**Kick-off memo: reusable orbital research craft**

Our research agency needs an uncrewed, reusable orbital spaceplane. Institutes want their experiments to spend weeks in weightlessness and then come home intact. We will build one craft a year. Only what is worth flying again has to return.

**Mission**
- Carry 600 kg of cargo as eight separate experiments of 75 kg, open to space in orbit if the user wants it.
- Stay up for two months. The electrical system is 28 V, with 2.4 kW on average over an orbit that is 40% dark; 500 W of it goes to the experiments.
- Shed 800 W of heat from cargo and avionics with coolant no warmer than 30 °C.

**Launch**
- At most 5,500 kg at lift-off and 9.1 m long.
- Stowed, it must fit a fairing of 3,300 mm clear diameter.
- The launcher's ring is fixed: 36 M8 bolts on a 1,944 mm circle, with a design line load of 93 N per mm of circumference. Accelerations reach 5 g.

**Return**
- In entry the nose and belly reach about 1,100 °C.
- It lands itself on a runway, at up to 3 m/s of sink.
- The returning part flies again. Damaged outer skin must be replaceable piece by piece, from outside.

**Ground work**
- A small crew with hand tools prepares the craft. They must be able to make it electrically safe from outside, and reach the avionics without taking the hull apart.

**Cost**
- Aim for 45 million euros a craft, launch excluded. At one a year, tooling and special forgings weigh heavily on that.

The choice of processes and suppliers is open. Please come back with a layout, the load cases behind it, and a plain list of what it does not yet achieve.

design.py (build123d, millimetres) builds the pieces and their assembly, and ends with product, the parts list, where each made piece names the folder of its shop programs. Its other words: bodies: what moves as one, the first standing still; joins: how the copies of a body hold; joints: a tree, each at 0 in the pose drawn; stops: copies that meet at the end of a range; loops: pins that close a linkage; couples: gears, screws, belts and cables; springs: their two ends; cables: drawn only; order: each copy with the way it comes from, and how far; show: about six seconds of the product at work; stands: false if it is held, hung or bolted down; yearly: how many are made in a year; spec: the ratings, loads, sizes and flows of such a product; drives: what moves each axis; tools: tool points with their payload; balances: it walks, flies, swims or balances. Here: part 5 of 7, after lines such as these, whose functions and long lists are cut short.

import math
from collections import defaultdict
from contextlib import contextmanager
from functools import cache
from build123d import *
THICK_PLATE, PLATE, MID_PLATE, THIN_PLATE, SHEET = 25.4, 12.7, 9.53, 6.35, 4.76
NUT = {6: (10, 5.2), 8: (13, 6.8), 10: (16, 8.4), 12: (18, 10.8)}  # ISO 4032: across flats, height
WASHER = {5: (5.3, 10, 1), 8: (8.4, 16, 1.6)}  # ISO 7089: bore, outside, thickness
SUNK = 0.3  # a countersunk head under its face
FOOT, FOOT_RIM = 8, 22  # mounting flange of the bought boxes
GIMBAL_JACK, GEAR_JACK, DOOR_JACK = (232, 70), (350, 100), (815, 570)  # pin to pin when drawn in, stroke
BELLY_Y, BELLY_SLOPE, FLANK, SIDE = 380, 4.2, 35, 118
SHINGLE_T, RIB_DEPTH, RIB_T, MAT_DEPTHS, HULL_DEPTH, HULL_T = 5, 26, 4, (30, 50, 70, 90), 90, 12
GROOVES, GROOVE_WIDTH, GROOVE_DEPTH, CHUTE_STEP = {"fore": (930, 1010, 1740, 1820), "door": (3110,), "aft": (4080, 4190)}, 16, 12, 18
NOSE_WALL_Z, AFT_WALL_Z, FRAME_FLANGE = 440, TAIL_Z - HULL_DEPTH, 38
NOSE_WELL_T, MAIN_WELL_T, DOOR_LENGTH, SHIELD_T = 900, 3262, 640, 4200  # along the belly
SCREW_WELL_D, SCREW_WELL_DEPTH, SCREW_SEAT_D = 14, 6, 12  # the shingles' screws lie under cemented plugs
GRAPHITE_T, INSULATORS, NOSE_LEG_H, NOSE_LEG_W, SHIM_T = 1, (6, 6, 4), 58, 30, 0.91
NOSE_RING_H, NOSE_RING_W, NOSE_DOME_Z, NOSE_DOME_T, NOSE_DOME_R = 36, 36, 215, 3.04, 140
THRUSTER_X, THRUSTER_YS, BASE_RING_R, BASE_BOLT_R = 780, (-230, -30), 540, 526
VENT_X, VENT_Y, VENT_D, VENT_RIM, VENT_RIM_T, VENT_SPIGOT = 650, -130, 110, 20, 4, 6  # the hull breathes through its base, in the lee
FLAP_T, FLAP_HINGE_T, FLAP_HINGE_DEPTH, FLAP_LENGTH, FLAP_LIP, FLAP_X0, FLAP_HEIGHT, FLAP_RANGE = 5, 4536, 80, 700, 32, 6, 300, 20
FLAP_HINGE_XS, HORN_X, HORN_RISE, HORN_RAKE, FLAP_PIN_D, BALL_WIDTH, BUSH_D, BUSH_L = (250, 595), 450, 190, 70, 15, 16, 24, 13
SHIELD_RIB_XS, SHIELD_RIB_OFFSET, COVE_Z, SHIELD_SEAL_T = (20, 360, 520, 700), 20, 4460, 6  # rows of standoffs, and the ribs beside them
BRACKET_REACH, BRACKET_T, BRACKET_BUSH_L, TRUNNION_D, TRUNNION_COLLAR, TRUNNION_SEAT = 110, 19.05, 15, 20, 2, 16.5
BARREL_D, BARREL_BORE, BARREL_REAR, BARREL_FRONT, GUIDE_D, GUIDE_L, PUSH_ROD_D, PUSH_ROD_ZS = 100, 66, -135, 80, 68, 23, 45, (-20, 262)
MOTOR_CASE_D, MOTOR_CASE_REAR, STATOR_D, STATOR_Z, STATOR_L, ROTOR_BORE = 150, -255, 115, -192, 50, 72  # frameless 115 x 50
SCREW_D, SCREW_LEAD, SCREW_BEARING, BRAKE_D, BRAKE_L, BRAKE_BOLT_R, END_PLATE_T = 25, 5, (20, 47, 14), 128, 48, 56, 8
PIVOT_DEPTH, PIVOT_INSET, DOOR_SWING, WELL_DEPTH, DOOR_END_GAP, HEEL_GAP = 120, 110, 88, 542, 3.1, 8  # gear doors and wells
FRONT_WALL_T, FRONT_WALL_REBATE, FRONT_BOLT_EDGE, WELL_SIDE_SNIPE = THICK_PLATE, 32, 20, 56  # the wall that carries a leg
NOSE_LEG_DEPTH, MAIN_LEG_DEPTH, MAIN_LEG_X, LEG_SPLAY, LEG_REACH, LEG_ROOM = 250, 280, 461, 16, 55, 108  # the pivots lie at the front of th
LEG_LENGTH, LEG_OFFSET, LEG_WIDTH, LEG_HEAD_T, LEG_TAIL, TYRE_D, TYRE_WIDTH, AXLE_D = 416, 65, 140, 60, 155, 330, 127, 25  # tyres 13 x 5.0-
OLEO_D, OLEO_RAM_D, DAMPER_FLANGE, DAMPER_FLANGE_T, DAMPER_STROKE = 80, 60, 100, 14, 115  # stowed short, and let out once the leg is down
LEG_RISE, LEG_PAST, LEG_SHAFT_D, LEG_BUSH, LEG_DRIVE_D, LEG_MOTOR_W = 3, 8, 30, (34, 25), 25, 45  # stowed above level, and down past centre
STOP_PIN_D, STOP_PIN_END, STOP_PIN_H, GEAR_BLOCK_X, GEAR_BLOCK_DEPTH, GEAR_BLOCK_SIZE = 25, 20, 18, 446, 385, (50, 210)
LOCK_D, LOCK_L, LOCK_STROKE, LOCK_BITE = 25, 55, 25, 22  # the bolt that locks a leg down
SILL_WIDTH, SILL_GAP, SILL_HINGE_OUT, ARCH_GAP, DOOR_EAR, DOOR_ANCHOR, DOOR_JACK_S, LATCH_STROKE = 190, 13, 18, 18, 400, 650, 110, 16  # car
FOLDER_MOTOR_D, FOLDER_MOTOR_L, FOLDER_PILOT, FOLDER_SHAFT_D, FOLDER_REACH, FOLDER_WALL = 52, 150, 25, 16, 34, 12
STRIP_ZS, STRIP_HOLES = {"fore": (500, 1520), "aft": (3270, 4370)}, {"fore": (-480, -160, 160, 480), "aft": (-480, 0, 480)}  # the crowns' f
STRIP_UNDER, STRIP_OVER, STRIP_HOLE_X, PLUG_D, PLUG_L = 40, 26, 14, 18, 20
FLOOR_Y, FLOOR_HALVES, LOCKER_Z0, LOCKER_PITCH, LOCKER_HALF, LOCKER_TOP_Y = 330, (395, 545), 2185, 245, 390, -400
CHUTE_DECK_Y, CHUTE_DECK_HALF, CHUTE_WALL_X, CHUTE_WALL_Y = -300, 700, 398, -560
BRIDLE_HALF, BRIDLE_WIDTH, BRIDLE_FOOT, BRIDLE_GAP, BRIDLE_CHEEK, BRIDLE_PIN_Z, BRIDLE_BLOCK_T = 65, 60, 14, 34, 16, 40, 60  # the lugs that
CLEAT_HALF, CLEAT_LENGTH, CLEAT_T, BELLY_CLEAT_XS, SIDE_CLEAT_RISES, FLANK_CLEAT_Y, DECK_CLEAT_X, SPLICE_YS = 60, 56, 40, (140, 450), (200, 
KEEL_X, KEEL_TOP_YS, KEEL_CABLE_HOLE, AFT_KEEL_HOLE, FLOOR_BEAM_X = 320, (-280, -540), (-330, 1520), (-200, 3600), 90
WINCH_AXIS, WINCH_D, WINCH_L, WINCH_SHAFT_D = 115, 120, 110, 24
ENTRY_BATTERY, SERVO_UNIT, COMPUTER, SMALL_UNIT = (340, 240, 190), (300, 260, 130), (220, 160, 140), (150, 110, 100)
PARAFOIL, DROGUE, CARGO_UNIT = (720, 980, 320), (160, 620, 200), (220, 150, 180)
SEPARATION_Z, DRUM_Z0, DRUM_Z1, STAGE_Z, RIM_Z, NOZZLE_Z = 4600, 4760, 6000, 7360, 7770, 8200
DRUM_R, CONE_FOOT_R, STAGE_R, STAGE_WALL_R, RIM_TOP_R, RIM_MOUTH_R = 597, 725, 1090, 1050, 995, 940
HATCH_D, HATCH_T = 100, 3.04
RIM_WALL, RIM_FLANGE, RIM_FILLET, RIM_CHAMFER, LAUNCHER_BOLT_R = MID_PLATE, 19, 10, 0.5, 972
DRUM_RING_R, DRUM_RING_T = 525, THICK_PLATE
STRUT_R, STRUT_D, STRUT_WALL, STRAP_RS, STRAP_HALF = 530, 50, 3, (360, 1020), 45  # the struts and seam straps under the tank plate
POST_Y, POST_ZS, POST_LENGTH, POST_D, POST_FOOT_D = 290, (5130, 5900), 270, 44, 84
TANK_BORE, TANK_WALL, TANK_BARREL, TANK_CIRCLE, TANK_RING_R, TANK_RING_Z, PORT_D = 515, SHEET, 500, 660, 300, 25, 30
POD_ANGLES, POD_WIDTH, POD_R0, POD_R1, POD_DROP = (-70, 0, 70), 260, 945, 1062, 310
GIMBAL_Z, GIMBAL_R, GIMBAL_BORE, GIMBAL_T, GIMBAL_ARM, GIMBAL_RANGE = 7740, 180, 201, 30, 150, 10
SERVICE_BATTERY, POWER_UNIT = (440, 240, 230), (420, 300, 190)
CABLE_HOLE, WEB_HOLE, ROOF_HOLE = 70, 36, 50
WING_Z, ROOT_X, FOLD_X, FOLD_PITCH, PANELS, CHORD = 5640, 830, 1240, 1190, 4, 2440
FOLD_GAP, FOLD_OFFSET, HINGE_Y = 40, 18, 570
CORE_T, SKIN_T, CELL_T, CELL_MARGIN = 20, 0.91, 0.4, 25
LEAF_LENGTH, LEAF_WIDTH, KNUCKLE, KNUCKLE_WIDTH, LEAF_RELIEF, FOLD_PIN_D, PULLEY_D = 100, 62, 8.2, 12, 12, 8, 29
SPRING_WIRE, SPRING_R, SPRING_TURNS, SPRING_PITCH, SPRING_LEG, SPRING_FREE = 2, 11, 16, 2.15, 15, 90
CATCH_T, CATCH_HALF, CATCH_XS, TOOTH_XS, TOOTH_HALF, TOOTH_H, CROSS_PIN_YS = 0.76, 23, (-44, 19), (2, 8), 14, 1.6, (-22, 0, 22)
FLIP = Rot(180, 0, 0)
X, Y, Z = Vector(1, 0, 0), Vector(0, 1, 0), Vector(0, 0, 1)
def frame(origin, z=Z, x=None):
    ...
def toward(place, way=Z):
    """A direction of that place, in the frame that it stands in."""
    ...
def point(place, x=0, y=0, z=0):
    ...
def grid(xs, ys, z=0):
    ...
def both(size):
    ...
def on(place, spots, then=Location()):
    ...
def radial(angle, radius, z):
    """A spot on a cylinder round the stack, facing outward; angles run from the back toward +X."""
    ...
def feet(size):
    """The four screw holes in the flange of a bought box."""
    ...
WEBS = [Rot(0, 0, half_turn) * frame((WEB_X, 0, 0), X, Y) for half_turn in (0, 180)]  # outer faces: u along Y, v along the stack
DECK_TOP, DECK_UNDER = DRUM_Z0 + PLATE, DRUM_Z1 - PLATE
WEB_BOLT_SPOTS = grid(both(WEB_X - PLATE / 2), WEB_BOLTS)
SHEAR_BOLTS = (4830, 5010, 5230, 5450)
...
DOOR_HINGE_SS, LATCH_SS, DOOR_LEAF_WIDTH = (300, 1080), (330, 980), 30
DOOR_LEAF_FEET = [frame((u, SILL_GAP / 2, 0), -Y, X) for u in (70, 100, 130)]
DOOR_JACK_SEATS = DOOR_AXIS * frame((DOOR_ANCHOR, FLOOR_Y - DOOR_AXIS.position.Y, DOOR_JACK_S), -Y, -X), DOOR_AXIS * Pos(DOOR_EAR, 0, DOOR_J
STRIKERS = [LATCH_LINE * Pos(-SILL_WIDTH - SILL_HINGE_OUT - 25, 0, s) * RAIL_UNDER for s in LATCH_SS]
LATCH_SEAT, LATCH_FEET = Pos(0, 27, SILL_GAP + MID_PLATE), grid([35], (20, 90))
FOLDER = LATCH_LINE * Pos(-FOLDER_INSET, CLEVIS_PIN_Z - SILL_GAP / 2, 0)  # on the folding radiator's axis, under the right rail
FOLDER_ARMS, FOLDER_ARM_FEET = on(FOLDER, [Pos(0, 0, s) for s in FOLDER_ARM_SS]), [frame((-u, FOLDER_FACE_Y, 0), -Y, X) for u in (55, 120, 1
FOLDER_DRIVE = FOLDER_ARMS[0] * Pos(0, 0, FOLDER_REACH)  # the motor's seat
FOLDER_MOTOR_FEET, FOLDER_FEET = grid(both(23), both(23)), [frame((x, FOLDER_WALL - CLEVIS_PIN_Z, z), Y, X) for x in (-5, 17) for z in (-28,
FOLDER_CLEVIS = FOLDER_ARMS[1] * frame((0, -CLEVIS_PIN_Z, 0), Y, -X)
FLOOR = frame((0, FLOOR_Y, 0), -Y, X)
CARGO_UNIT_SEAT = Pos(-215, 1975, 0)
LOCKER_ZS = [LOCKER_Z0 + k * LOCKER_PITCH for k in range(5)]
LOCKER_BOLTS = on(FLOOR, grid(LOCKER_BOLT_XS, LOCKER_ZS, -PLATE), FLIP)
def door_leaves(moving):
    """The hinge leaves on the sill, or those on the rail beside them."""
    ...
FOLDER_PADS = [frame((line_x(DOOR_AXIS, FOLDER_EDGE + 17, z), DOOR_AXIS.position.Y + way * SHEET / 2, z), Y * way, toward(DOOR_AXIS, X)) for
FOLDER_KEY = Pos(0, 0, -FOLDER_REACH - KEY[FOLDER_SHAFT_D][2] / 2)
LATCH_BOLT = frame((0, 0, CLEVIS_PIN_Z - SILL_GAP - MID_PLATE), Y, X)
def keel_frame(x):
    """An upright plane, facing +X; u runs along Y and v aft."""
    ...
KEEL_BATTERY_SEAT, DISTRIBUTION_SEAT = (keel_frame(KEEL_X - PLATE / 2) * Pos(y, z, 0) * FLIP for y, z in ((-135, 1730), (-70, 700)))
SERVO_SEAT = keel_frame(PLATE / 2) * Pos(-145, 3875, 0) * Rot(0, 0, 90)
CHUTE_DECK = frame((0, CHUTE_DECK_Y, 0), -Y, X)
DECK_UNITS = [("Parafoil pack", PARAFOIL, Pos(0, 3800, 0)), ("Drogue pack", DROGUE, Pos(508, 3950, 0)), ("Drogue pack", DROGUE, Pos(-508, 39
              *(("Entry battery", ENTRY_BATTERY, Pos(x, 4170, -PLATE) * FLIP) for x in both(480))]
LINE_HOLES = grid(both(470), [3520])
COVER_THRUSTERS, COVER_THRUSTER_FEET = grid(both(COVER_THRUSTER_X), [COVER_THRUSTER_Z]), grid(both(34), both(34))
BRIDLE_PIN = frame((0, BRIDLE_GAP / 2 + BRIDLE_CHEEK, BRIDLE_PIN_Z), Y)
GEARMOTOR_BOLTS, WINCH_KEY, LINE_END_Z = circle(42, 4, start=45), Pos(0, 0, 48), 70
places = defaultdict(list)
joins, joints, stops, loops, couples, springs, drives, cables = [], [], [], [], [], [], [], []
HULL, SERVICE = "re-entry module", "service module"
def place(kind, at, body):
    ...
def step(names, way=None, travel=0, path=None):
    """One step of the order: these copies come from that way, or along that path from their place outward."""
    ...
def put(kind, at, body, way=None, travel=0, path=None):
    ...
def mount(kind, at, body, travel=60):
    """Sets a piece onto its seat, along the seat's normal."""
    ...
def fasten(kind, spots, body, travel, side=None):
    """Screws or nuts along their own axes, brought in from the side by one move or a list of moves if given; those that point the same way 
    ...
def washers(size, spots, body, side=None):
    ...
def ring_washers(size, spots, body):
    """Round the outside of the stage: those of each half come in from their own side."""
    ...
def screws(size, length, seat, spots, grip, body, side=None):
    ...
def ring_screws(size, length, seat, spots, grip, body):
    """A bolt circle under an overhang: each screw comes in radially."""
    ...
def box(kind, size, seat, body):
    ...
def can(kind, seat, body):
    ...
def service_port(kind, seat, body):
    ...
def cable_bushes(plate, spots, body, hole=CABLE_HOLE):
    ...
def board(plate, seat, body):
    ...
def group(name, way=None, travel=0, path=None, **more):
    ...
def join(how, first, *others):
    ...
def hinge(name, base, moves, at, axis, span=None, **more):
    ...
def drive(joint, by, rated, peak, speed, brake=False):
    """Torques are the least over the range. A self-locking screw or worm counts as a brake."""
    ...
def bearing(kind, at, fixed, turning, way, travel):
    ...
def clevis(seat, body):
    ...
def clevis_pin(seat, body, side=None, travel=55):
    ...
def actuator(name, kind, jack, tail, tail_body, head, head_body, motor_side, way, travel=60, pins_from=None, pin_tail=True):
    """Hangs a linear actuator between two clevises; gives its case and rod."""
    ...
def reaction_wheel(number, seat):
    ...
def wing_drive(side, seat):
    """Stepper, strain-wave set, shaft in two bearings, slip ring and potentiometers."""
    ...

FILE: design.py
def wing(side, base, fork):
    """Yoke and four panels, which fold like a concertina. The catches are lifted by hand to fold it, and it is turned edge-on for a burn."""
    root, links = base * Pos(ROOT_X, 0, WING_Z), [f"{side} yoke", *(f"{side} panel {k + 1}" for k in range(PANELS))]
    out, chord = toward(base, X), toward(base, Y)
    axes = [base * Pos(FOLD_X + k * FOLD_PITCH, 0, WING_Z) * Rot(180 * (k % 2), 0, 0) for k in range(PANELS)]
    seats = [on(axis, fold_seats(0)) for axis in axes]
    half_turn, inner, outer = Rot(0, 0, 180), {}, {}
    with group(f"{side} wing", out, 120):
        yoke = put("Yoke", root, links[0])
        inner[0] = [put("Fold leaf", seat, links[0], out, 110) for seat in seats[0]]
        join("glue", yoke, *inner[0])
        for k in range(PANELS):
            middle, body = base * Pos(FOLD_X + (k + 0.5) * FOLD_PITCH, 0, WING_Z) * Rot(0, 0, 180 * k), links[k + 1]
            which = "Panel" if k < PANELS - 1 else "Tip"
            with group(body, out, 40):
                back = put(f"{which} skin", middle * Pos(0, 0, -(CORE_T + SKIN_T) / 2), body)
                core = put(f"{which} core", middle, body, Z, 10)
                outer[k] = [put("Fold leaf", seat * half_turn, body, -out, 110) for seat in seats[k]]
                inner[k + 1] = [put("Fold leaf", seat, body, out, 110) for seat in seats[k + 1]] if k < PANELS - 1 else []
                ties = on(middle, TIES, Rot(180 * k, 0, 0))
                step(spools := [place("Tie spool", tie, body) for tie in ties], Z, 40)
                front = put(f"{which} skin", middle * Pos(0, 0, (CORE_T + SKIN_T) / 2), body, Z, 30)
                for skin in (back, front):
                    join("glue", skin, core, *spools, *outer[k], *inner[k + 1])
                for spool, tie in zip(spools, ties if k == PANELS - 1 else []):
                    join("glue", spool, mount("Tie cap", tie * Pos(0, 0, FOLD_OFFSET - 0.02), body, 10))
                    cable(4, ROPE, body, point(tie, z=FOLD_OFFSET + 4), point(tie, z=FOLD_OFFSET * (1 - 2 * PANELS)))
                join("glue", front, put("Solar cells", middle * Pos(0, 0, (CORE_T + CELL_T) / 2 + SKIN_T), body, Z, 30))
            for seat, leaf, turned, owner in zip(seats[k], (inner[k][0], outer[k][1]), (Location(), half_turn), (links[k], body)):
                with group(f"{side} spring {len(springs) + 1}", -toward(seat), 40):
                    put("Spring arbor", seat * frame((0, KNUCKLE_WIDTH + 0.1 - LEAF_WIDTH / 2, 0), Y), links[k])
                    spring = put("Fold spring", seat, links[k], chord, 50)
                tip = SPRING_TURNS * SPRING_PITCH / 2
                springs.append({"copy": spring, "from": [links[k], point(seat, -SPRING_LEG, tip, SPRING_R)], "to": [body, point(seat, SPRING_LEG, -tip, SPRING_R)]})
                head = seat * turned * frame((0, LEAF_WIDTH / 2, 0), Y, Z)
                join("glue", leaf, mount("Fold pin", head, owner, 70))
                put("Pin clip", head * Pos(0, 0, -LEAF_WIDTH - 0.95), owner, -toward(head, X), 12)
            for seat in seats[k]:
                catch = mount("Fold catch", seat, links[k], 10)
                screws(5, 12, seat, CATCH_FEET, CATCH_T, links[k])
            hinge(f"{side} fold {k + 1}", links[k], body, point(axes[k], z=-FOLD_OFFSET), toward(axes[k], Y), [0, 180], holds_by=[catch, outer[k][-1]])
            stops.append({"joint": f"{side} fold {k + 1}", "at": 0, "between": [inner[k][0], outer[k][0]]})
    damper = root * DAMPER_SEAT
    step(unit := [place("Root damper", damper, f"{side} wing hub"), place("Root pin", damper, links[0])], chord, 120)
    screws(5, 20, damper, DAMPER_FEET, FOOT, f"{side} wing hub")
    join("press", yoke, *fasten("Cross pin", on(root, grid([0], CROSS_PIN_YS, -CORE_T / 2)), links[0], 25))
    hinge(f"{side} root", f"{side} wing hub", links[0], point(root), -chord, [0, 90], holds_by=unit)
    stops.append({"joint": f"{side} root", "at": 0, "between": [yoke, fork]})
    for k in range(PANELS):
        couples.append({"follows": f"{side} fold {k + 1}", "drive": f"{side} fold {k}" if k else f"{side} root", "ratio": 1 if k else 2, "cable": True})


def tank(name, seat, barrel, body, way, travel):
    """Two domes, a barrel and a mounting ring, welded. The ring stands on the seat. A long tank has a trap on its aft port, the round one a bladder on its forward port."""
    equator, inside = seat * Pos(0, 0, -TANK_RING_Z if barrel else THIN_PLATE / 2), TANK_BORE / 2
    outlet, inlet = sorted((equator * Pos(0, 0, -inside), equator * Pos(0, 0, barrel + inside) * FLIP), key=lambda end: end.position.Z, reverse=bool(barrel))
    stub = Pos(0, 0, -TANK_WALL) * FLIP
    with group(name, way, travel):
        shell = [put("Tank dome", outlet, body)]
        join("weld", mount("Tank port", outlet * stub, body, 10), shell[0], mount("Propellant trap" if barrel else "Tank bladder", outlet * Pos(0, 0, 5 - TANK_WALL), body, 260))
        shell += [put("Tank barrel", equator, body, toward(outlet), 20)] if barrel else []
        shell.append(put("Tank dome", inlet, body, toward(outlet), 260))
        join("weld", shell[-1], mount("Tank port", inlet * stub, body, 10))
        join("weld", shell.pop(-2), *shell, put("Tank ring", seat, body, -toward(seat), 320))


def gimbal():
    centre, ring, engine = Pos(0, 0, GIMBAL_Z), "gimbal ring", "engine"
    posts = [centre * frame((side * (GIMBAL_R + 3.3), 0, 0), X * side, Y * side) for side in (1, -1)]
    with group("engine and gimbal", Z, 60):
        cable_bushes(put("Engine plate", Pos(0, 0, HUB_TOP), SERVICE), on(Pos(0, 0, HUB_TOP), ENGINE_CABLE_HOLES), SERVICE)
        for post in posts:
            put("Gimbal post", post, SERVICE, Z, 30)
        screws(8, 30, Pos(0, 0, HUB_TOP) * FLIP, grid(both(GIMBAL_R + 3.3 + PLATE / 2), GIMBAL_POST_FEET), PLATE, SERVICE)
        clevis(PITCH_CLEVISES[0], SERVICE)
        with group("engine in its ring", Z, 450):
            put("Gimbal ring", centre, ring)
            for seat in (PITCH_CLEVISES[1], YAW_CLEVISES[0]):
                clevis(centre * seat, ring)
            put("Main engine", centre, engine, Z, 450)
            fasten("Shoulder screw 12x80", on(centre, ENGINE_TRUNNIONS, Pos(0, 0, 80)), engine, 100)
            clevis(centre * YAW_CLEVISES[1], engine)
            parts = actuator("yaw actuator", "Gimbal actuator", GIMBAL_JACK, centre * YAW_CLEVISES[0], ring, centre * YAW_CLEVISES[1], engine, -X, X)
            drive("engine yaw", parts, 240, 280, 2.4, True)
        fasten("Shoulder screw 12x16", on(Location(), posts, Pos(0, 0, PLATE)), ring, 35)
        parts = actuator("pitch actuator", "Gimbal actuator", GIMBAL_JACK, PITCH_CLEVISES[0], SERVICE, centre * PITCH_CLEVISES[1], ring, Y, Y)
        drive("engine pitch", parts, 240, 280, 2.4, True)
    screws(8, 25, Pos(0, 0, HUB_TOP), HUB_BOLTS, 0, SERVICE)
    hinge("engine pitch", SERVICE, ring, point(centre), X, both(GIMBAL_RANGE))
    hinge("engine yaw", ring, engine, point(centre), Y, both(GIMBAL_RANGE))


def service_module():
    cable_bushes(put("Lower deck", Location(), SERVICE), on(Pos(0, 0, DECK_TOP), DECK_CABLE_HOLES), SERVICE)
    put("Lower drum ring", Location(), SERVICE, Z, 30)
    for seat in SERVICE_BATTERIES:
        box("Service battery", SERVICE_BATTERY, seat, SERVICE)
    put("Shear web", Location(), SERVICE, Z, 30)
    box("Power unit", POWER_UNIT, SHEAR_POWER, SERVICE)
    reaction_wheel(1, SHEAR_WHEEL)
    forks = []
    for k, (side, kind, seat) in enumerate(zip(("right", "left"), ("Tracker web", "Plain web"), WEBS)):
        with group(f"{side} web", path=[Z * (DRUM_RING_T + 2), toward(seat) * 350]):
            cable_bushes(plate := put(kind, seat, SERVICE), [seat * WEB_CABLE_HOLE], SERVICE, WEB_HOLE)
            reaction_wheel(2 + k, seat * WEB_WHEELS[k])
            board(plate, seat * WEB_BOARD, SERVICE)
            forks.append(wing_drive(side, seat * DRIVE_SEAT))
            for post in on(seat, POSTS):
                mount("Hold-down post", post, SERVICE)
                screws(6, 20, post, POST_FEET, FOOT, SERVICE)
            if k:
                service_port("Arming plug", seat * SAFE_PLUG_SEAT, SERVICE)
        screws(6, 25, seat, grid([0], SHEAR_BOLTS), 0, SERVICE)
    screws(6, 25, Pos(0, 0, DRUM_Z0) * FLIP, WEB_BOLT_SPOTS, 0, SERVICE)
    with group("upper deck", Z, 150):
        cable_bushes(put("Upper deck", Location(), SERVICE), on(Pos(0, 0, DRUM_Z1), DECK_CABLE_HOLES), SERVICE)
        put("Upper drum ring", Location(), SERVICE, -Z, 30)
        reaction_wheel(4, DECK_WHEEL)
    screws(6, 25, Pos(0, 0, DRUM_Z1), WEB_BOLT_SPOTS, 0, SERVICE)
    for kind, side in (("Tracker shell", 1), ("Plain shell", -1)):
        put(kind, Location(), SERVICE, X * side, 900)
        screws(10, 25, Location(), [radial(side * angle, DRUM_R, z) for angle in SHELL_BOLTS for z in RING_MIDS], 0, SERVICE)
    for seat in WEBS:
        fasten("Release cup", on(seat, POSTS, Pos(0, 0, POST_LENGTH)), SERVICE, 25)
    for tracker in on(WEBS[0], TRACKER_SEATS):
        mount("Star tracker", tracker, SERVICE, 400)
        screws(6, 20, tracker, TRACKER_FEET, FOOT, SERVICE)
    put("Radiator", Location(), SERVICE, -Y, 200)
    screws(10, 25, RADIATOR_FACE, grid(RADIATOR_BOLTS, RING_MIDS), 0, SERVICE)
    mount("Inspection cover", RADIATOR_FACE * HATCH_SEAT, SERVICE, 20)
    screws(4, 12, RADIATOR_FACE * HATCH_SEAT, HATCH_FEET, HATCH_T, SERVICE)
    for kind, seat, spots in (("Magnetic torquer", TORQUER_SEAT, TORQUER_FEET), *(("Sun sensor", seat, SUN_FEET) for seat in SUN_SEATS)):
        mount(kind, RADIATOR_FACE * seat, SERVICE)
        screws(4, 12, RADIATOR_FACE * seat, spots, FOOT, SERVICE)
    back = Pos(0, 0, SEPARATION_Z + THICK_PLATE)
    with group("adapter", -Z, 60):
        join("weld", ring := put("Separation ring", Pos(0, 0, SEPARATION_Z), SERVICE), mount("Adapter", Pos(0, 0, ADAPTER_Z), SERVICE))
        join("press", ring, *fasten("Shear pin", on(Pos(0, 0, SEPARATION_Z), SHEAR_PINS), SERVICE, 47))
        for kind, seats in (("Spring pusher", PUSHERS), ("Umbilical half", [UMBILICAL])):
            for seat in on(back, seats):
                can(kind, seat, SERVICE)
    screws(8, 45, Pos(0, 0, DRUM_Z0 - MID_PLATE), on(Location(), ADAPTER_BOLTS, FLIP), 0, SERVICE)
    mount("Helium vessel", Pos(0, 0, DRUM_Z1), SERVICE)
    ring_screws(6, 20, Pos(0, 0, DRUM_Z1), HELIUM_FEET, FOOT, SERVICE)
    join("glue", mount("Stage cone", Pos(0, 0, DRUM_Z1 + THIN_PLATE), SERVICE, 700), mount("Thrust cone", Pos(0, 0, DRUM_Z1 + THIN_PLATE + SHEET), SERVICE, 1400))
    screws(8, 45, Pos(0, 0, DRUM_Z1), CONE_BOLTS, THIN_PLATE + SHEET, SERVICE)
    for k, seam in enumerate(PLATE_SEAMS):
        with group(f"tank strut {k + 1}", Z, 1400):
            foot = put("Strut foot", seam * Pos(0, 0, STRUT_ZS[0]), SERVICE)
            join("weld", mount("Tank strut", seam * Pos(STRUT_R, 0, STRUT_ZS[0]), SERVICE), foot, mount("Seam strap", seam * Pos(0, 0, STAGE_Z), SERVICE))
        screws(8, 60, seam * Pos(0, 0, STRUT_ZS[0]), STRUT_FEET, 0, SERVICE, [Z * 1100, toward(seam, X) * -STRUT_R, Z * 300])
    for quarter in QUARTERS:
        seat = Pos(0, 0, STAGE_TOP) * quarter
        cable_bushes(mount("Tank plate", seat, SERVICE), on(seat, PLATE_CABLE_HOLES), SERVICE)
    screws(6, 16, Pos(0, 0, STAGE_Z - THIN_PLATE), on(Location(), CONE_TOP_BOLTS, FLIP), 0, SERVICE)
    for bolt in STRAP_BOLTS:  # each comes in through the hole of the nearest tank
        to_hole = min((point(quarter, TANK_CIRCLE) - bolt.position for quarter in QUARTERS), key=abs)
        screws(8, 25, Pos(0, 0, STRUT_ZS[1]), [bolt * FLIP], 0, SERVICE, [to_hole, Z * 200])
    gimbal()
    for k, quarter in enumerate(QUARTERS):  # the oxidiser tanks stand on the plate, the fuel tanks hang under it
        seat = quarter * Pos(TANK_CIRCLE, 0, STAGE_TOP)
        tank(f"tank {k + 1}", seat * Pos(0, 0, THIN_PLATE) * FLIP if k % 2 else seat, TANK_BARREL, SERVICE, Z, 800)
        screws(8, 16, seat, TANK_BOLTS, THIN_PLATE, SERVICE)
    with group("rim and its brackets", Z, 900):
        put("Stage rim", RIM_SEAT, SERVICE)
        for pod in PODS:
            put("Pod bracket", pod, SERVICE, Z, 330)
            under = pod * Pos(0, 0, RIM_Z - RIM_FLANGE) * FLIP
            washers(5, on(under, POD_FEET), SERVICE)
            screws(5, 20, under, POD_FEET, WASHER[5][2], SERVICE)
    heads, nuts = on(Pos(0, 0, STAGE_TOP + RIM_FLANGE), RIM_BOLTS), on(Pos(0, 0, STAGE_Z - THIN_PLATE), RIM_BOLTS, FLIP)
    ring_washers(8, heads, SERVICE)
    screws(8, 50, HERE, heads, WASHER[8][2], SERVICE)
    ring_washers(8, nuts, SERVICE)
    fasten("Nut M8", on(HERE, nuts, Pos(0, 0, WASHER[8][2])), SERVICE, 15)
    for pod, angle in zip(PODS, POD_ANGLES):
        mount("Thruster cluster" if angle else "Antenna", pod * POD_FACE, SERVICE)
        screws(5, 14, pod * POD_FACE, CLUSTER_FEET, FOOT, SERVICE)
    for side, half_turn, fork in zip(("right", "left"), (0, 180), forks):
        wing(side, Rot(0, 0, half_turn), fork)


SIDES = (("Right", RIGHT), ("Left", LEFT))
HERE = Location()
GRADES = ("hot", "middle", "cool")
SEPARATION_TRAVEL, COVER_TRAVEL, LEG_SWING = 900, 700, LEG_RISE + 90 + LEG_PAST
OPEN_BACK = -Y * 2000
door_shingles = []


def sided(way, side):
    return Vector(side * way.X, way.Y, way.Z)


def sided_spots(spots, side):
    return [mirrored_spot(spot, side) for spot in spots]


def standoffs(seats, body, thickness=HULL_T, side=None):
    """Each is screwed on from inside the structure."""
    for seat in seats:
        mount("Shingle standoff", seat, body, 80)
        grip = thickness * slant(seat) if thickness == HULL_T else thickness
        screws(5, 35 if thickness == THICK_PLATE else 20, seat * FLIP, [HERE], grip + 0.03, body, side)


def hot_screws(skin, spots, body):
    """Dry, each under a cemented plug."""
    floors = on(HERE, spots, Pos(0, 0, -SCREW_WELL_DEPTH))
    fasten("Shingle screw", on(HERE, floors, Pos(0, 0, -0.4)), body, 25)
    join("glue", skin, *fasten("Shingle plug", floors, body, SCREW_WELL_DEPTH + 2))


def shingle(names, seats, way, body, at=HERE):
    """A shingle with its filler, screwed from outside."""
    with group(f"{names[0]} {len(places[names[0]]) + 1}", way, 150):
        join("glue", skin := put(names[0], at, body), put(names[1], at, body, -way, 150))
    hot_screws(skin, outer_spots(seats), body)


def door_mats(below, kinds, name, way, at=HERE, lifts=(0, 0, 0)):
    for kind, lift in zip(kinds, lifts):
        join("glue", below, below := put(kind, Pos(-OUTWARD * lift) * at, name, way, 100))
    return below


def gear_door(name, title, pivot, seats, at):
    """Panel, two end ribs and the seals, built aside; gives the panel. The shingle follows with those of the belly."""
    with group(name, OUTWARD, 120):
        panel = put(f"{title} door panel", at, name)
        for way in (1, -1):
            join("weld", panel, put("Door rib", pivot * Pos(0, 0, way * (DOOR_LENGTH - MID_PLATE) / 2), name, toward(pivot) * way, 20))
        clevis(door_clevis(pivot), name)
        join("glue", panel, put("Heel seal", pivot, name, OUTWARD, 100))
        if title == "Nose":
            mat = door_mats(panel, [f"Nose door {grade} mat" for grade in GRADES[::-1]], name, OUTWARD, at, (40, 20, 0))
            join("glue", mat, put("Centre seal", at, name, toward(pivot, X), 20))
        standoffs(seats, name, MID_PLATE)
    door_shingles.append(((f"{title} door shingle", f"{title} door filler"), seats, OUTWARD, name, at))
    return panel


def bracket(kind, bush, at, body, way):
    with group(f"{kind} {len(places[kind]) + 1}", way, 70):
        join("press", put(kind, at, body), mount(bush, at * Pos(0, 0, -BRACKET_BUSH_L / 2), body, 25))


def leg_bracket(pivot, way):
    """With its bush and stop pin pressed in; gives the pin."""
    at, out = pivot * frame(way * LEG_SPREAD, X, Z), toward(pivot, way)
    with group(f"leg bracket {len(places['Leg bracket']) + 1}", out, 90):
        plate = put("Leg bracket", at, HULL)
        join("press", plate, mount("Leg bush", at * Pos(0, 0, -LEG_BUSH[1] / 2), HULL, 30),
             pin := mount("Stop pin", pivot * frame(LEG_STOP + way * (LEG_SPREAD - THICK_PLATE / 2), -way), HULL, 30))
    return pin


def leg(name, pivot, side, doors):
    """A worm gear motor turns it down and forward onto its stops, a bolt locks it, and the damper is let out. The main wheels steer by braking."""
    strut, wheel, lock, stowed = f"{name} strut", f"{name} wheel", f"{name} lock", pivot * Rot(-LEG_RISE, 0, 0)
    at, across, inboard, cheek = stowed * OLEO, X * side, toward(pivot, X * side), LEG_SPREAD + THICK_PLATE / 2
    down, fork = -toward(at), at * Rot(0, 0, 90 - 90 * side)
    hub = fork * frame((0, 0, -LEG_LENGTH), X, Y)
    with group(name, toward(pivot, Y), 600):
        head = put("Leg head", stowed, name)
        step(damper := [place("Damper cylinder", at, name), place("Damper piston", at, strut)], down, LEG_HEAD_T + 5)
        put("Wheel fork", fork, strut, down, 20)
        for body, flange in ((name, at * Pos(0, 0, DAMPER_ZS[0]) * FLIP), (strut, at * Pos(0, 0, DAMPER_ZS[1]))):
            for foot in OLEO_FEET:
                screws(10, 35, flange, [foot], DAMPER_FLANGE_T, body, toward(flange, foot.position) * 5)
        step([place("Wheel brake", hub, strut), place("Wheel", hub, wheel)], down, 220)
        screws(8, 35, hub, WHEEL_BRAKE_FEET, FORK_HALF, strut)
        put("Wheel axle", hub, strut, inboard, 2 * FORK_HALF + 5)
        screws(6, 35, at, AXLE_SCREWS, 0, strut)
        shaft = put("Leg shaft", stowed * frame((0, 0, 0), across, Y), name, inboard, 180)
        screws(8, 60, stowed, LEG_SCREWS, 0, name)
        stop, _ = (leg_bracket(pivot, way) for way in (across, -across))
        face = pivot * frame(across * (cheek + LEG_MOTOR_W / 2), X, -Y) * Pos(0, 0, -LEG_MOTOR_W / 2)  # its can lies aft on either hand
        step(motor := [place("Leg motor", face, HULL), place("Leg motor hub", face, name)], inboard, 50)
        screws(6, 55, pivot * frame(across * cheek, across, -Y), GEARMOTOR_BOLTS, LEG_MOTOR_W, HULL)
        join("clamp", shaft, motor[1])
        seat = pivot * frame(LOCK_AXIS + across * cheek, across, -Y)
        step(latch := [place("Leg lock case", seat, HULL), place("Leg lock bolt", pivot * frame(LOCK_AXIS + across * (LEG_WIDTH / 2 - LOCK_BITE + LOCK_STROKE), across), lock)], inboard, 35)
        screws(6, 55, seat, LOCK_FEET, LEG_MOTOR_W, HULL)
    screws(10, 45, pivot, LEG_BOLTS, LEG_REACH + FRONT_WALL_T, HULL)
    opened = dict.fromkeys(doors, DOOR_SWING)
    hinge(name, HULL, name, point(pivot), toward(pivot, X), [0, LEG_SWING], after=opened)
    stops.append({"joint": name, "at": LEG_SWING, "between": [head, stop]})
    drive(name, motor, 75, 75, 6, True)
    joints.append({"name": lock, "type": "slide", "on": HULL, "moves": lock, "at": point(seat), "axis": -inboard, "range": [0, LOCK_STROKE], "after": {**opened, name: LEG_SWING}})
    drive(lock, latch, 400, 400, 8, True)
    joints.append({"name": strut, "type": "slide", "on": name, "moves": strut, "at": point(at, z=DAMPER_ZS[1] + 60), "axis": down, "range": [0, DAMPER_STROKE], "holds_by": damper,
                   "after": {**opened, name: LEG_SWING}})
    hinge(wheel, strut, wheel, point(hub), toward(pivot, X), holds_by="load")


def winch(name, seat):
    """A gear motor on a bracket, with the drum on its shaft."""
    at = seat * frame((0, 0, WINCH_AXIS), -Y, X)
    face, out = at * Pos(0, 0, -PLATE / 2), toward(at)
    mount_way = toward(seat)
    with group(name, mount_way, 20):
        put("Winch bracket", at, HULL)
        step(parts := [place("Winch motor", face, HULL), place("Winch shaft", face, name)], -out, 100)
        screws(6, 25, face, GEARMOTOR_BOLTS, PLATE, HULL)
        put("Winch key", face * WINCH_KEY, name, toward(face, X), 10)
        mount("Winch drum", face * Pos(0, 0, 25), name, 70)
        fasten("Set screw M8x16", [face * frame((WINCH_SHAFT_D / 2 - 2 + 16, 0, 35), X)], name, 18)
    screws(8, 30, seat * FLIP, grid(WINCH_FEET, [0]), PLATE, HULL)
    hinge(name, HULL, name, point(face, z=-20), out)
    drive(name, parts, 60, 120, 480, True)

def well(label, kind, side):
    """A gear well with its leg, doors and actuators, built on the bench, set on the inside of the tub and bonded to its coamings."""
    t0, x0, x1, seat, _ = WELLS[kind]
    pivot = Pos(side * seat.position.X, seat.position.Y, LEG_Z) * Rot(0, 0, side * seat.orientation.Z) * Rot(0, 180, 0)
    middle = BELLY * Pos(0, 0, t0 + DOOR_LENGTH / 2)
    over = Rot(0, 180 * (side == LEFT), 0)
    roof, title = middle * ROOF, kind.capitalize()
    doors = ["left nose door", "right nose door"] if kind == "nose" else [f"{label} door"]
    anchors = [middle * mirrored_spot(anchor, side) for anchor in roof_anchors(kind)]
    with group(f"{label} well", -OUTWARD, 1300):
        plate = put(f"{title} well roof", roof * Pos(0, 0, -PLATE * (side == LEFT)) * over, HULL)
        cable_bushes(plate, [roof * mirrored_spot(ROOF_HOLES[kind], side)], HULL, ROOF_HOLE)
        for anchor in anchors:
            clevis(anchor, HULL)
        for name, size, seat in ROOF_UNITS[kind]:
            box(name, size, roof * seat, HULL)
        board(plate, roof * mirrored_spot(ROOF_BOARDS[kind], side), HULL)
        if kind == "nose":  # it looks down through the open doors
            join("glue", plate, mount("Altimeter antenna", roof * Pos(0, -125, -PLATE) * FLIP, HULL))
        else:
            winch(f"{label.split()[0]} winch", roof * (WINCH_SEAT if side == RIGHT else Rot(0, 0, 180) * Pos(0, -2 * WINCH_SEAT.position.Y, 0) * WINCH_SEAT))
        walls = [put(f"{title} well aft wall", middle * Pos(0, 0, WALL_Z) * over, HULL, OUTWARD, 20),
                 put(f"{title if side == RIGHT else label.capitalize()} well front wall", middle * Pos(0, 0, FRONT_WALL_Z), HULL, OUTWARD, 20)]
        for size, length, z in ((6, 25, WALL_Z), (10, 35, FRONT_WALL_Z)):
            screws(size, length, roof, grid([side * x for x in roof_bolts(kind)], [z]), 0, HULL)
        if kind == "main":
            block = Pos((side - 1) * GEAR_BLOCK_X, 0, 0) * GEAR_BLOCK
            join("glue", walls[1], put("Gear block", block, HULL, -ALONG, 20))
            screws(10, 45, block, GEAR_BLOCK_FEET, FRONT_WALL_T, HULL, OUTWARD * 600)
        leg(f"{label} leg", middle * pivot, side, doors)
        for k, (name, anchor) in enumerate(zip(doors, anchors)):
            if kind == "nose":
                turn_about = middle * Rot(0, 180 * (k == 0), 0) * middle.inverse()
                axis, seats = turn_about * NOSE_PIVOT, on(turn_about, NOSE_DOOR_SEATS)
                gear_door(name, title, axis, seats, turn_about)
            else:
                axis, hand = middle * over * middle.inverse() * MAIN_PIVOT, label.split()[0].capitalize()
                panel = gear_door(name, hand, axis, sided_spots(MAIN_DOOR_SEATS, side), HERE)
            fasten("Shoulder screw 10x16", [axis * turned * Pos(0, 0, DOOR_LENGTH / 2 + 16) for turned in (HERE, FLIP)], name, 31)
            unit = actuator(f"{name} actuator", "Gear actuator", GEAR_JACK, anchor, HULL, door_clevis(axis), name, -toward(axis, X), -toward(axis, X), 300, -toward(axis, X) * 400)
            hinge(name, HULL, name, point(axis), toward(axis), [0, DOOR_SWING])
            drive(name, unit, 130, 130, 2.2, True)
        for x, way in ((x0, -1), (x1, 1)):
            outer = kind == "main" and way > 0
            edge = WELL_FLARE if outer else Pos(x, 0)
            origin, out = sided(point(edge, way * THIN_PLATE / 2), side), sided(toward(edge, X * way), side)
            face = middle * frame(origin, out, Z * side * way)
            put("Outer well side" if outer else "Well side", middle * frame(origin, out * side * way, Z), HULL, toward(face), 20)
            screws(6, 16, face, grid([side * way * WALL_Z], FLARE_BOLTS if outer else SIDE_WALL_BOLTS), THIN_PLATE / 2, HULL)
            fasten("Button screw M10x30", on(face, grid([side * way * FRONT_WALL_Z], FRONT_FLARE_BOLTS if outer else SIDE_WALL_BOLTS, THIN_PLATE / 2)), HULL, 32)
    if kind == "main":  # the door's mats are wider than the opening in the tub, and go on from outside
        screws(10, 35, HERE, sided_spots(GEAR_BLOCK_BOLTS, side), HULL_T, HULL, OPEN_BACK)
        door_mats(panel, [f"{hand} door {grade} mat" for grade in GRADES[::-1]], doors[0], sided(belly_way(175), side))
    return walls


def flap_actuator(label, side):
    """Brushless motor, ball screw, brake and resolver in a case that rocks on two trunnions."""
    case, ram, rotor = (f"{label} flap {part}" for part in ("actuator", "push rod", "rotor"))
    at = frame(sided(TRUNNION, side), Z, Y)
    with group(case, -Z, 380):
        screw = put("Ball screw", at, rotor)
        nut = put("Ball nut", at, ram, Z, 120)
        put("Push rod", at, ram, Z, 80)
        screws(5, 16, at * Pos(0, 0, PUSH_ROD_ZS[0]), on(HERE, NUT_BOLTS, FLIP), 10, ram)
        first = bearing("Screw bearing", at * Pos(0, 0, SCREW_BEARING_ZS[0]), case, rotor, -Z, 200)
        housing = put("Motor case", at, case, -Z, 200)
        second = bearing("Screw bearing", at * Pos(0, 0, SCREW_BEARING_ZS[1]), case, rotor, -Z, 200)
        join("press", screw, first[1], second[1])
        join("press", housing, first[0], second[0])
        put("Screw lock nut", at * Pos(0, 0, SCREW_BEARING_ZS[1] - SCREW_NUT[2]), rotor, -Z, 180)
        put("Rotor key", at * ROTOR_KEY, rotor, path=[toward(at, X) * 8, -Z * 140])
        with group(rotor, -Z, 160):
            join("glue", put("Rotor hub", at, rotor), magnets := put("Flap rotor", at * Pos(0, 0, STATOR_Z - STATOR_L), rotor, -Z, 55))
        fasten("Set screw M5x12", [at * frame((SCREW_TAIL_D / 2 - 1 + 12, 0, SCREW_BEARING_ZS[1] - 15.5), X)], rotor, 70)
        join("glue", housing, stator := put("Flap stator", at, case, -Z, 150))
        put("Brake plate", at, case, -Z, 80)
        brake = at * Pos(0, 0, BRAKE_Z) * Rot(0, 180, 0)
        screws(5, 20, at * Pos(0, 0, BRAKE_Z), on(HERE, END_BOLTS, FLIP), 0, case)
        step(pair := [place("Brake body", brake, case), place("Brake disc", brake, rotor)], -Z, 75)
        screws(6, 55, brake, BRAKE_BOLTS, BRAKE_L, case)
        sensor = brake * Pos(0, 0, BRAKE_L)
        step(resolver := [place("Resolver stator", sensor, case), place("Resolver rotor", sensor, rotor)], -Z, 25)
        screws(4, 25, sensor, RESOLVER_BOLTS, 18, case)
        join("clamp", screw, pair[1], resolver[1])
        with group(f"{label} barrel", Z, 420):
            barrel = put("Screw barrel", at, case)
            join("glue", barrel, put("Rod guide", at * Pos(0, 0, BARREL_FRONT - GUIDE_L), case, Z, 40))
            for way in (1, -1):
                join("press", barrel, mount("Actuator trunnion", at * frame((0, way * BARREL_D / 2, 0), Y * way), case, 20))
        screws(6, 20, at * Pos(0, 0, BARREL_REAR), BARREL_BOLTS, 10, case)
        join("glue", barrel, put("Rod seal", at * Pos(0, 0, BARREL_FRONT), case, Z, 180))
        fasten("Rod end", [at * Pos(0, 0, HORN_PIN.Z - TRUNNION.Z)], ram, 30)
        for way in (1, -1):
            bracket("Trunnion bracket", "Trunnion bush", frame(sided(TRUNNION, side) + X * way * TRUNNION_SPREAD, X, Z), HULL, X * way)
    screws(8, 40, Pos(side * HORN_X, TRUNNION.Y, AFT_WALL_Z), grid(both(TRUNNION_SPREAD), BRACKET_FEET), 0, HULL)
    hinge(case, HULL, case, point(at), X, [-10, 10])
    joints.append({"name": ram, "type": "slide", "on": case, "moves": ram, "at": point(at, z=BARREL_FRONT - 20), "axis": Z, "range": [-72, 64]})
    hinge(rotor, case, rotor, point(at, z=SCREW_BEARING_ZS[0]), Z)
    couples.append({"follows": rotor, "drive": ram, "ratio": -360 / SCREW_LEAD, "between": [screw, nut], "unit": True})
    loops.append({"between": [ram, f"{label} flap"], "at": sided(HORN_PIN, side), "axis": X})
    drive(f"{label} flap", [stator, magnets], 1300, 2600, 15, True)


def flap(hand, side):
    name = f"{hand.lower()} flap"
    pins = [FLAP_HINGE * Pos(side * pin.position.X, pin.position.Y, pin.position.Z) * frame((0, 0, 0), X, Y) for pin in FLAP_PINS]
    with group(name, Z, 150):
        shell = put(f"{hand} flap", FLAP_HINGE, name)
        for pin in pins:
            for turned in (HERE, FLIP):
                at = pin * turned * Pos(0, 0, BALL_WIDTH / 2 + 0.1)
                join("glue", shell, put("Flap bush", at, name, path=[toward(at) * 20, -OUTWARD * 400]))
    aft = -OUTWARD * 40 + ALONG * 900
    for pin in pins:
        fasten("Flap shaft", [head := pin * Pos(0, 0, FLAP_PIN_GRIP / 2)], name, 64, aft)
        fasten("Flap washer", [under := pin * FLIP * Pos(0, 0, FLAP_PIN_GRIP / 2)], name, 22, aft)
        fasten("Castle nut", [under * Pos(0, 0, FLAP_WASHER[2])], name, 18, aft)
        fasten("Split pin", [head * frame((-NUT[10][0] / 2, 0, SPLIT_PIN_Z), -X)], name, 27, aft)
    hinge(name, HULL, name, point(pins[0]), -X, both(FLAP_RANGE), after={"separation": SEPARATION_TRAVEL})


def flap_supports(side):
    for x in FLAP_HINGE_XS:
        at, name = Pos(side * x, FLAP_HINGE.position.Y, FLAP_HINGE.position.Z), f"{'right' if side == RIGHT else 'left'} flap"
        with group(f"support {len(places['Flap support']) + 1}", Z, 40):
            support = put("Flap support", at, HULL)
            step(pair := [place("Hinge race", at * Rot(0, 90, 0), HULL), place("Hinge ball", at * Rot(0, 90, 0), name)], X, 20)
            join("press", support, pair[0])
        screws(8, 40, Pos(side * x, 0, HULL_ZS[1]), on(HERE, grid([0], SUPPORT_BOLT_YS), FLIP), 0, HULL)


def nose():
    with group("nose", -Z, 60):
        put("Nose ring", HERE, HULL)
        for spot in RING_BRACKETS:
            mount("Ring bracket", seat := bracket_seat(spot), HULL, 10)
            screws(5, 25, seat * FLIP, BRACKET_TOES, 12, HULL)
        put("Nose dome", HERE, HULL, -Z, 60)
        screws(5, 12, HERE, on(HERE, DOME_BOLTS, Pos(0, 0, -RING_DEPTH - NOSE_RING_W - 0.05) * FLIP), NOSE_DOME_T, HULL, Z * 300)
        for seat in on(HERE, MOUNTS, Pos(0, 0, -RING_DEPTH)):
            step([place("Nose shim", seat * Rot(0, 0, turned) * Pos(40, 0, 0), HULL) for turned in (0, 180)], toward(seat), 10)
            mount("Nose standoff", seat * Pos(0, 0, SHIM_T), HULL, 10)
            screws(4, 12, seat, LEG_FEET, 4 + SHIM_T, HULL)
        with group("nose cap", -Z, 300):
            cap = put("Nose cap", HERE, HULL)
            join("glue", cap, outer := put("Outer nose insulation", HERE, HULL, Z, 420))
            join("glue", outer, put("Inner nose insulation", HERE, HULL, Z, 420))
        for spot in MOUNTS:
            head = -LUG_FACES[0] + GRAPHITE_T + INSULATORS[0]
            under = -LEG_TOP - 3 - INSULATORS[2]
            for kind, at in (("Graphite washer", Pos(0, 0, -LUG_FACES[0])), ("Lug insulator", Pos(0, 0, GRAPHITE_T - LUG_FACES[0])), ("Graphite washer", Pos(0, 0, -LUG_FACES[1]) * FLIP),
                             ("Lug insulator", Pos(0, 0, -LUG_FACES[1] - GRAPHITE_T) * FLIP), ("Nut insulator", Pos(0, 0, -LEG_TOP - 3) * FLIP), ("Disc springs", Pos(0, 0, under) * FLIP)):
                put(kind, spot * at, HULL, Z, 120)
            fasten("Screw M6x35", [spot * Pos(0, 0, head)], HULL, 35.5, Z * 120)
            fasten("Nut M6", [spot * Pos(0, 0, under - 2.6) * FLIP], HULL, 8, Z * 120)
        join("glue", cap, put("Nose seal", HERE, HULL, Z, 40))
    for spot in RING_BRACKETS:
        screws(6, 25, bracket_seat(spot) * Pos(0, 0, HULL_ZS[0] - RING_ZS[1]), BRACKET_HEELS, 0, HULL, Z * 150 + OPEN_BACK)


def latches():
    """Gives each latch's bolt."""
    bolts = {}
    for k, striker in enumerate(STRIKERS):
        name, seat = f"door latch {k + 1}", striker * LATCH_SEAT
        step(parts := [place("Latch case", seat, HULL), place("Latch bolt", seat * LATCH_BOLT * Pos(0, 0, -14), name)], toward(seat), 20)
        screws(5, 16, seat, LATCH_FEET, FOOT, HULL)
        joints.append({"name": name, "type": "slide", "on": HULL, "moves": name, "at": point(seat * LATCH_BOLT), "axis": toward(seat, Y), "range": [0, LATCH_STROKE]})
        drive(name, parts, 400, 400, 8)
        bolts[name] = parts[1]
    return bolts


def folding_radiator(door, after):
    name, aft = "folding radiator", toward(FOLDER)
    put("Radiator bracket", FOLDER_DRIVE, door, Y, 20)
    fasten("Sunk screw M6x20", on(FOLDER_DRIVE, FOLDER_FEET, Pos(0, 0, -SUNK)), door, 22)
    clevis(FOLDER_CLEVIS, door)
    with group(name, Y, 120):
        plate = put("Folding radiator", HERE, name)
        for kind, at in zip(("Driven radiator arm", "Idle radiator arm"), FOLDER_ARMS):
            put(kind, at, name, Y, 20)
            screws(6, 16, at, FOLDER_ARM_FEET, SHEET, name)
        join("glue", plate, *fasten("Radiator pad", FOLDER_PADS, name, 10))
    clevis_pin(FOLDER_CLEVIS, door)
    with group("radiator motor", aft, 80):
        step(motor := [place("Radiator motor", FOLDER_DRIVE, door), place("Radiator shaft", FOLDER_DRIVE, name)])
        put("Radiator key", FOLDER_DRIVE * FOLDER_KEY, name, toward(FOLDER, X), 10)
    screws(5, 20, FOLDER_DRIVE, FOLDER_MOTOR_FEET, FOOT, door, [aft * FOLDER_MOTOR_L, Y * 200])
    hinge(name, door, name, point(FOLDER_ARMS[1]), -aft, [0, 180], after=after)
    drive(name, motor, 30, 45, 6, True)


def cargo_door(bolts):
    name, drawn_back, unlatched = "cargo door", toward(STRIKERS[0], Y) * LATCH_STROKE, dict.fromkeys(bolts, LATCH_STROKE)
    hinge(name, HULL, name, point(DOOR_AXIS, z=DOOR_HINGE_SS[0]), -toward(DOOR_AXIS), [0, 90], after=unlatched)
    with group(name, -Y, 1000, aside={bolt: drawn_back for bolt in bolts.values()}):
        skin = put("Cargo door skin", HERE, name)
        rails = [put(f"{hand} door rail", HERE, name, Y, 20) for hand, _ in SIDES]
        join("glue", skin, *rails, put("Cargo door covering", HERE, name, -Y, 300))
        join("glue", put("Door radiator", HERE, name, Z, 1100), *rails)
        folding_radiator(name, {**unlatched, name: 90})
        for seat in (DOOR_JACK_SEATS[1], *STRIKERS):
            clevis(seat, name)
        for leaf in door_leaves(True):
            put("Door leaf", leaf, name, Y, 20)
            fasten("Sunk screw M5x20", on(leaf, DOOR_LEAF_FEET, Pos(0, 0, SILL_GAP - 0.6)), name, 22)
        parts = actuator("cargo door actuator", "Door actuator", DOOR_JACK, DOOR_JACK_SEATS[0], HULL, DOOR_JACK_SEATS[1], name, X, Y, pin_tail=False)
    clevis_pin(DOOR_JACK_SEATS[0], HULL, OPEN_BACK, 330)
    for s in DOOR_HINGE_SS:
        at = DOOR_AXIS * Pos(0, 0, s)
        fasten("Shoulder screw 12x60", [at * Pos(0, 0, DOOR_LEAF_WIDTH)], HULL, 80, -X * 300)
        fasten("Nut M10", [at * FLIP * Pos(0, 0, DOOR_LEAF_WIDTH)], HULL, 20, -X * 300)
    drive(name, parts, 1240, 1240, 0.38, True)


def cargo_bay():
    with group("cargo bay", path=[Z * FRAME_FLANGE, -Y * 1300]):
        floor = put("Bay floor", HERE, HULL)
        beams = [put("Floor beam", keel_frame(x), HULL, Y, 20) for x in both(FLOOR_BEAM_X)]
        clevis(DOOR_JACK_SEATS[0], HULL)
        box("Cargo service unit", CARGO_UNIT, FLOOR * CARGO_UNIT_SEAT, HULL)
        longs = [mount("Long bay wall", FLOOR * Pos(x, LOCKER_Z0 + 2 * LOCKER_PITCH, 0) * Rot(0, 0, 90), HULL) for x in (-LOCKER_HALF, 0, LOCKER_HALF)]
        join("glue", floor, *beams, *longs, *(mount("Cross bay wall", FLOOR * Pos(0, z, 0), HULL, 750) for z in LOCKER_ZS))
        screws(8, 30, HERE, LOCKER_BOLTS, 0, HULL)
    return floor, beams


def chute_deck(bulkhead):
    with group("chute deck", path=[Z * FRAME_FLANGE, -Y * 1000]):
        cable_bushes(deck := put("Chute deck", HERE, HULL), on(CHUTE_DECK, LINE_HOLES), HULL)
        with group("aft keel", Y, 20):
            cable_bushes(keel := put("Aft keel", keel_frame(0), HULL), [keel_frame(PLATE / 2) * Pos(*AFT_KEEL_HOLE, 0)], HULL)
            box("Servo controller", SERVO_UNIT, SERVO_SEAT, HULL)
        for kind, size, seat in DECK_UNITS:
            box(kind, size, CHUTE_DECK * seat, HULL)
        for seat in on(CHUTE_DECK, COVER_THRUSTERS):
            mount("Cover thruster", seat, HULL)
            screws(8, 25, seat, COVER_THRUSTER_FEET, PLATE, HULL)
        join("glue", deck, *(cleats := [put("Deck cleat", seat, HULL, Y, 20) for seat in FRONT_CLEATS]))
        screws(10, 35, HERE, cleat_screws("deck", PLATE, FRONT_CLEATS), 0, HULL)
        join("glue", deck, keel, *(put("Chute wall", keel_frame(x), HULL, -Y, 350) for x in both(CHUTE_WALL_X)))
    for seat in FRONT_CLEATS:
        screws(10, 80, seat, on(HERE, CLEAT_BOLTS, FLIP), HULL_T, HULL)
        fasten("Nut M10", on(seat, CLEAT_BOLTS, Pos(0, 0, CLEAT_LENGTH)), HULL, 15, X * math.copysign(600, seat.position.X))
    join("glue", bulkhead, deck, *cleats)
    return deck, keel


def bridle_lug(seat, length):
    mount("Bridle lug", seat, HULL, 20)
    screws(10, length, seat, BRIDLE_FEET, BRIDLE_FOOT, HULL)
    fasten("Shoulder screw 20x50", [seat * BRIDLE_PIN], HULL, 75)


def tail(tub, deck):
    """The aft bulkhead with all that it carries, built on the bench. The tank gets its gas before it is covered, and its hydrazine later, from outside."""
    face, inside, cleats = Pos(0, 0, AFT_WALL_Z), Pos(0, 0, HULL_ZS[1]), defaultdict(list)
    with group("tail", Z, 600):
        halves = [put("Aft bulkhead", HERE, HULL), put("Aft bulkhead", face * inside * Rot(0, 180, 0), HULL, -X, 20)]
        join("glue", *halves)
        for seat in on(inside, SPLICES, FLIP):
            mount("Bulkhead splice", seat, HULL)
            screws(10, 35, seat, SPLICE_FEET, PLATE, HULL)
        for name, seat in ((name, seat) for name, seats in CLEATS.items() for seat in seats):
            cleats[name, RIGHT if seat.position.X > 0 else LEFT].append(put(f"{name.capitalize()} cleat", seat, HULL, -Z, 20))
            screws(10, 80, seat, CLEAT_BOLTS, CLEAT_LENGTH, HULL)
        tank("hydrazine tank", face, 0, HULL, Z, 300)
        screws(8, 16, face, TANK_BOLTS, THIN_PLATE, HULL)
        join("weld", "Tank port-2", mount("Fill valve", places["Tank port"][1] * Pos(0, 0, 18), HULL, 10))
        cable_bushes(halves[0], [inside * BASE_CABLE_HOLE * FLIP], HULL)
        join("glue", mount("Tank cover", face, HULL, 330), *halves)
        for kind, seat in zip(("Drain valve", *["Arming plug"] * 3), SERVICE_PORTS):
            service_port(kind, inside * seat * Pos(0, 0, -FOOT), HULL)
        for seat in on(inside, VENTS, FLIP):
            mount("Vent screen", seat, HULL, 20)
            screws(5, 16, seat, VENT_FEET, VENT_RIM_T, HULL)
        for seat in on(inside, AFT_BRIDLES, FLIP):
            bridle_lug(seat, 35)
        for (hand, side), half in zip(SIDES, halves):
            flap_supports(side)
            flap_actuator(hand.lower(), side)
            join("glue", half, put(f"{hand} base covering", HERE, HULL, Z, 350))
            for seat, turned in zip(grid([side * THRUSTER_X], THRUSTER_YS, AFT_WALL_Z), (180, 0)):
                mount("Entry thruster", seat * Rot(0, 0, turned), HULL, 210)
                screws(6, 20, seat, THRUSTER_FEET, FOOT, HULL)
        with group("base ring", Z, 350):
            join("weld", put("Base ring", BASE_RING_SEAT, HULL), put("Separation ring", Pos(0, 0, SEPARATION_Z) * FLIP, HULL, Z, 20))
            for kind, seats in (("Separation nut", SEPARATION_NUTS), ("Umbilical half", [UMBILICAL])):
                for seat in on(Pos(0, 0, SEPARATION_Z - THICK_PLATE), seats, FLIP):
                    can(kind, seat, HULL)
        screws(8, 25, face, BASE_BOLTS, MID_PLATE, HULL)
    fasten("Sunk screw M10x35", cleat_screws("belly", HULL_T - SUNK), HULL, 37)
    screws(10, 35, HERE, cleat_screws("deck", PLATE), 0, HULL, [-Z * 50, -Y * 600])
    for side in (RIGHT, LEFT):
        join("glue", tub, *cleats["belly", side])
        join("glue", deck, *cleats["deck", side])
    return halves, cleats


def shield_blocks(tub, halves):
    """They fill the tail's corner from the hull to the hinge shields. The standoffs are pushed through them, and screwed on through the hull's open sides."""
    for (hand, side), half in zip(SIDES, halves):
        blocks = [put(f"{hand} shield block {number + 1}", HERE, HULL, SHIELD_PULL, 300) for number in range(len(SHIELD_RIB_XS))]
        join("glue", half, *blocks)
        join("glue", tub, *blocks)
        for seat in SHIELD_SEATS + SHIELD_AFT_SEATS:
            round_actuator = [X * side * 70 - Y * 15] * (abs(seat.position.X - HORN_X) < MOTOR_CASE_D / 2)
            way_out = [*round_actuator, Y * (TANK_RING_R - seat.position.Y), -Z * 70, X * side * 1200]
            standoffs([mirrored_spot(seat, side)], HULL, THICK_PLATE if seat in SHIELD_AFT_SEATS else HULL_T, way_out)
    join("glue", tub, put("Shield seal", HERE, HULL, SHIELD_PULL, 300))

def separation_bolts():
    """Put in and drawn up from outside, once the shear pins have brought the modules into line."""
    for seat in on(Pos(0, 0, SEPARATION_Z + THICK_PLATE), SEPARATION_NUTS):
        out = toward(seat, X)
        away = [out * 400] if out.Y < -0.5 else [out * 75, Z * 250, X * math.copysign(800, out.X)]  # over the collar, or past the thrusters and flaps
        put("Separation bolt", seat, SERVICE, path=[Z * (SEPARATION_BOLT_L + 1), out * 36, Z * 46, *away])
        put("Bolt catcher", seat, SERVICE, path=[Z * 10, out * 28, Z * 40, *away])
        screws(5, 20, seat, PAIR_FEET, FOOT, SERVICE, [out * 28, Z * 40, *away])


def hull_side(hand, side):
    """A side panel with its covering and its sill."""
    with group(f"{hand.lower()} side", sided(normal(95), side), 400):
        flank = put(f"{hand} hull side", HERE, HULL)
        lug, block = (mirrored_spot(seat, side) * Rot(0, 0, 90 - 90 * side) for seat in (FORE_BRIDLE, BLOCK_SEAT))
        put("Bridle block", block, HULL, -toward(block), 20)
        bridle_lug(lug, 50)
        join("glue", flank, mount("Hull antenna", mirrored_spot(PATCH_SEAT, side), HULL))  # the covering lets radio waves through
        join("glue", flank, put(f"{hand} cheek mat", HERE, HULL, sided(belly_way(92), side), 300))
        standoffs(sided_spots(SIDE_SEATS, side), HULL)
        for name in STRIP_ZS:
            seat = strip_seat(name, side)
            join("glue", flank, put(f"{name.capitalize()} crown strip", seat, HULL, -toward(seat), 20))
    screws(10, 35, HERE, sided_spots(BLOCK_BOLTS, side), HULL_T, HULL, [X * -100 * side, Z * 60, X * -150 * side, Y * -500])
    fasten("Sunk screw M10x35", on(HERE, sided_spots(SIDE_CLEAT_SCREWS, side), Pos(0, 0, -SUNK)), HULL, 37)
    covering = put(f"{hand} side covering", HERE, HULL, sided(normal(95), side), 400)
    join("glue", covering, flank, put(f"{hand} bridle cover", HERE, HULL, sided(normal(FLANK), side), 120))
    with group(f"{hand.lower()} sill", -Y, 100):
        sill = put(f"{hand} sill", HERE, HULL)
        join("glue", sill, flank, put(f"{hand} door seal", HERE, HULL, -Y, 20))
        for leaf in door_leaves(False) if side == LEFT else []:
            put("Door leaf", leaf, HULL, -Y, 20)
            fasten("Sunk screw M5x20", on(leaf, DOOR_LEAF_FEET, Pos(0, 0, SILL_GAP - 0.6)), HULL, 22)
        bolts = latches() if side == RIGHT else {}
    return flank, bolts


def keel_units():
    """They go into the finished hull through the opening under the forward crown, and come out the same way."""
    batteries = [("Entry battery", ENTRY_BATTERY, mirrored_spot(KEEL_BATTERY_SEAT, side), 15) for _, side in SIDES]
    for kind, size, seat, inboard in [*batteries, ("Distribution unit", SERVO_UNIT, DISTRIBUTION_SEAT, 200)]:
        put(kind, seat, HULL, path=[toward(seat) * inboard, OPEN_BACK])
        screws(6, 20, seat, feet(size), FOOT, HULL, [toward(seat) * 250, OPEN_BACK])


def crowns():
    """The forward crown unscrews over the avionics. The aft one is the parachute cover, which six explosive bolts let go."""
    cover = "parachute cover"
    for name, body, outside in (("fore", HULL, 0), ("aft", cover, -CHUTE_STEP)):
        crown = put(f"{name.capitalize()} hull crown", HERE, body, -Y, 400)
        join("glue", crown, covering := put(f"{name.capitalize()} crown covering", HERE, body, -Y, 400))
        if body == HULL:
            fasten("Screw M5x20", crown_spots(name, HULL_DEPTH), body, 115)
        for spot in crown_spots(name) if body == cover else []:
            step(bolt := [place("Cover bolt head", spot, cover), place("Cover bolt stud", spot, HULL)], toward(spot), 140)
            join("glue", crown, bolt[0])
        join("glue", covering, *fasten("Crown plug", on(HERE, crown_spots(name, outside), Pos(0, 0, -PLUG_L)), body, PLUG_L + 2))
    joints.append({"name": cover, "type": "slide", "on": HULL, "moves": cover, "at": point(spot), "axis": -Y, "range": [0, COVER_TRAVEL], "holds_by": bolt, "comes_out": True})
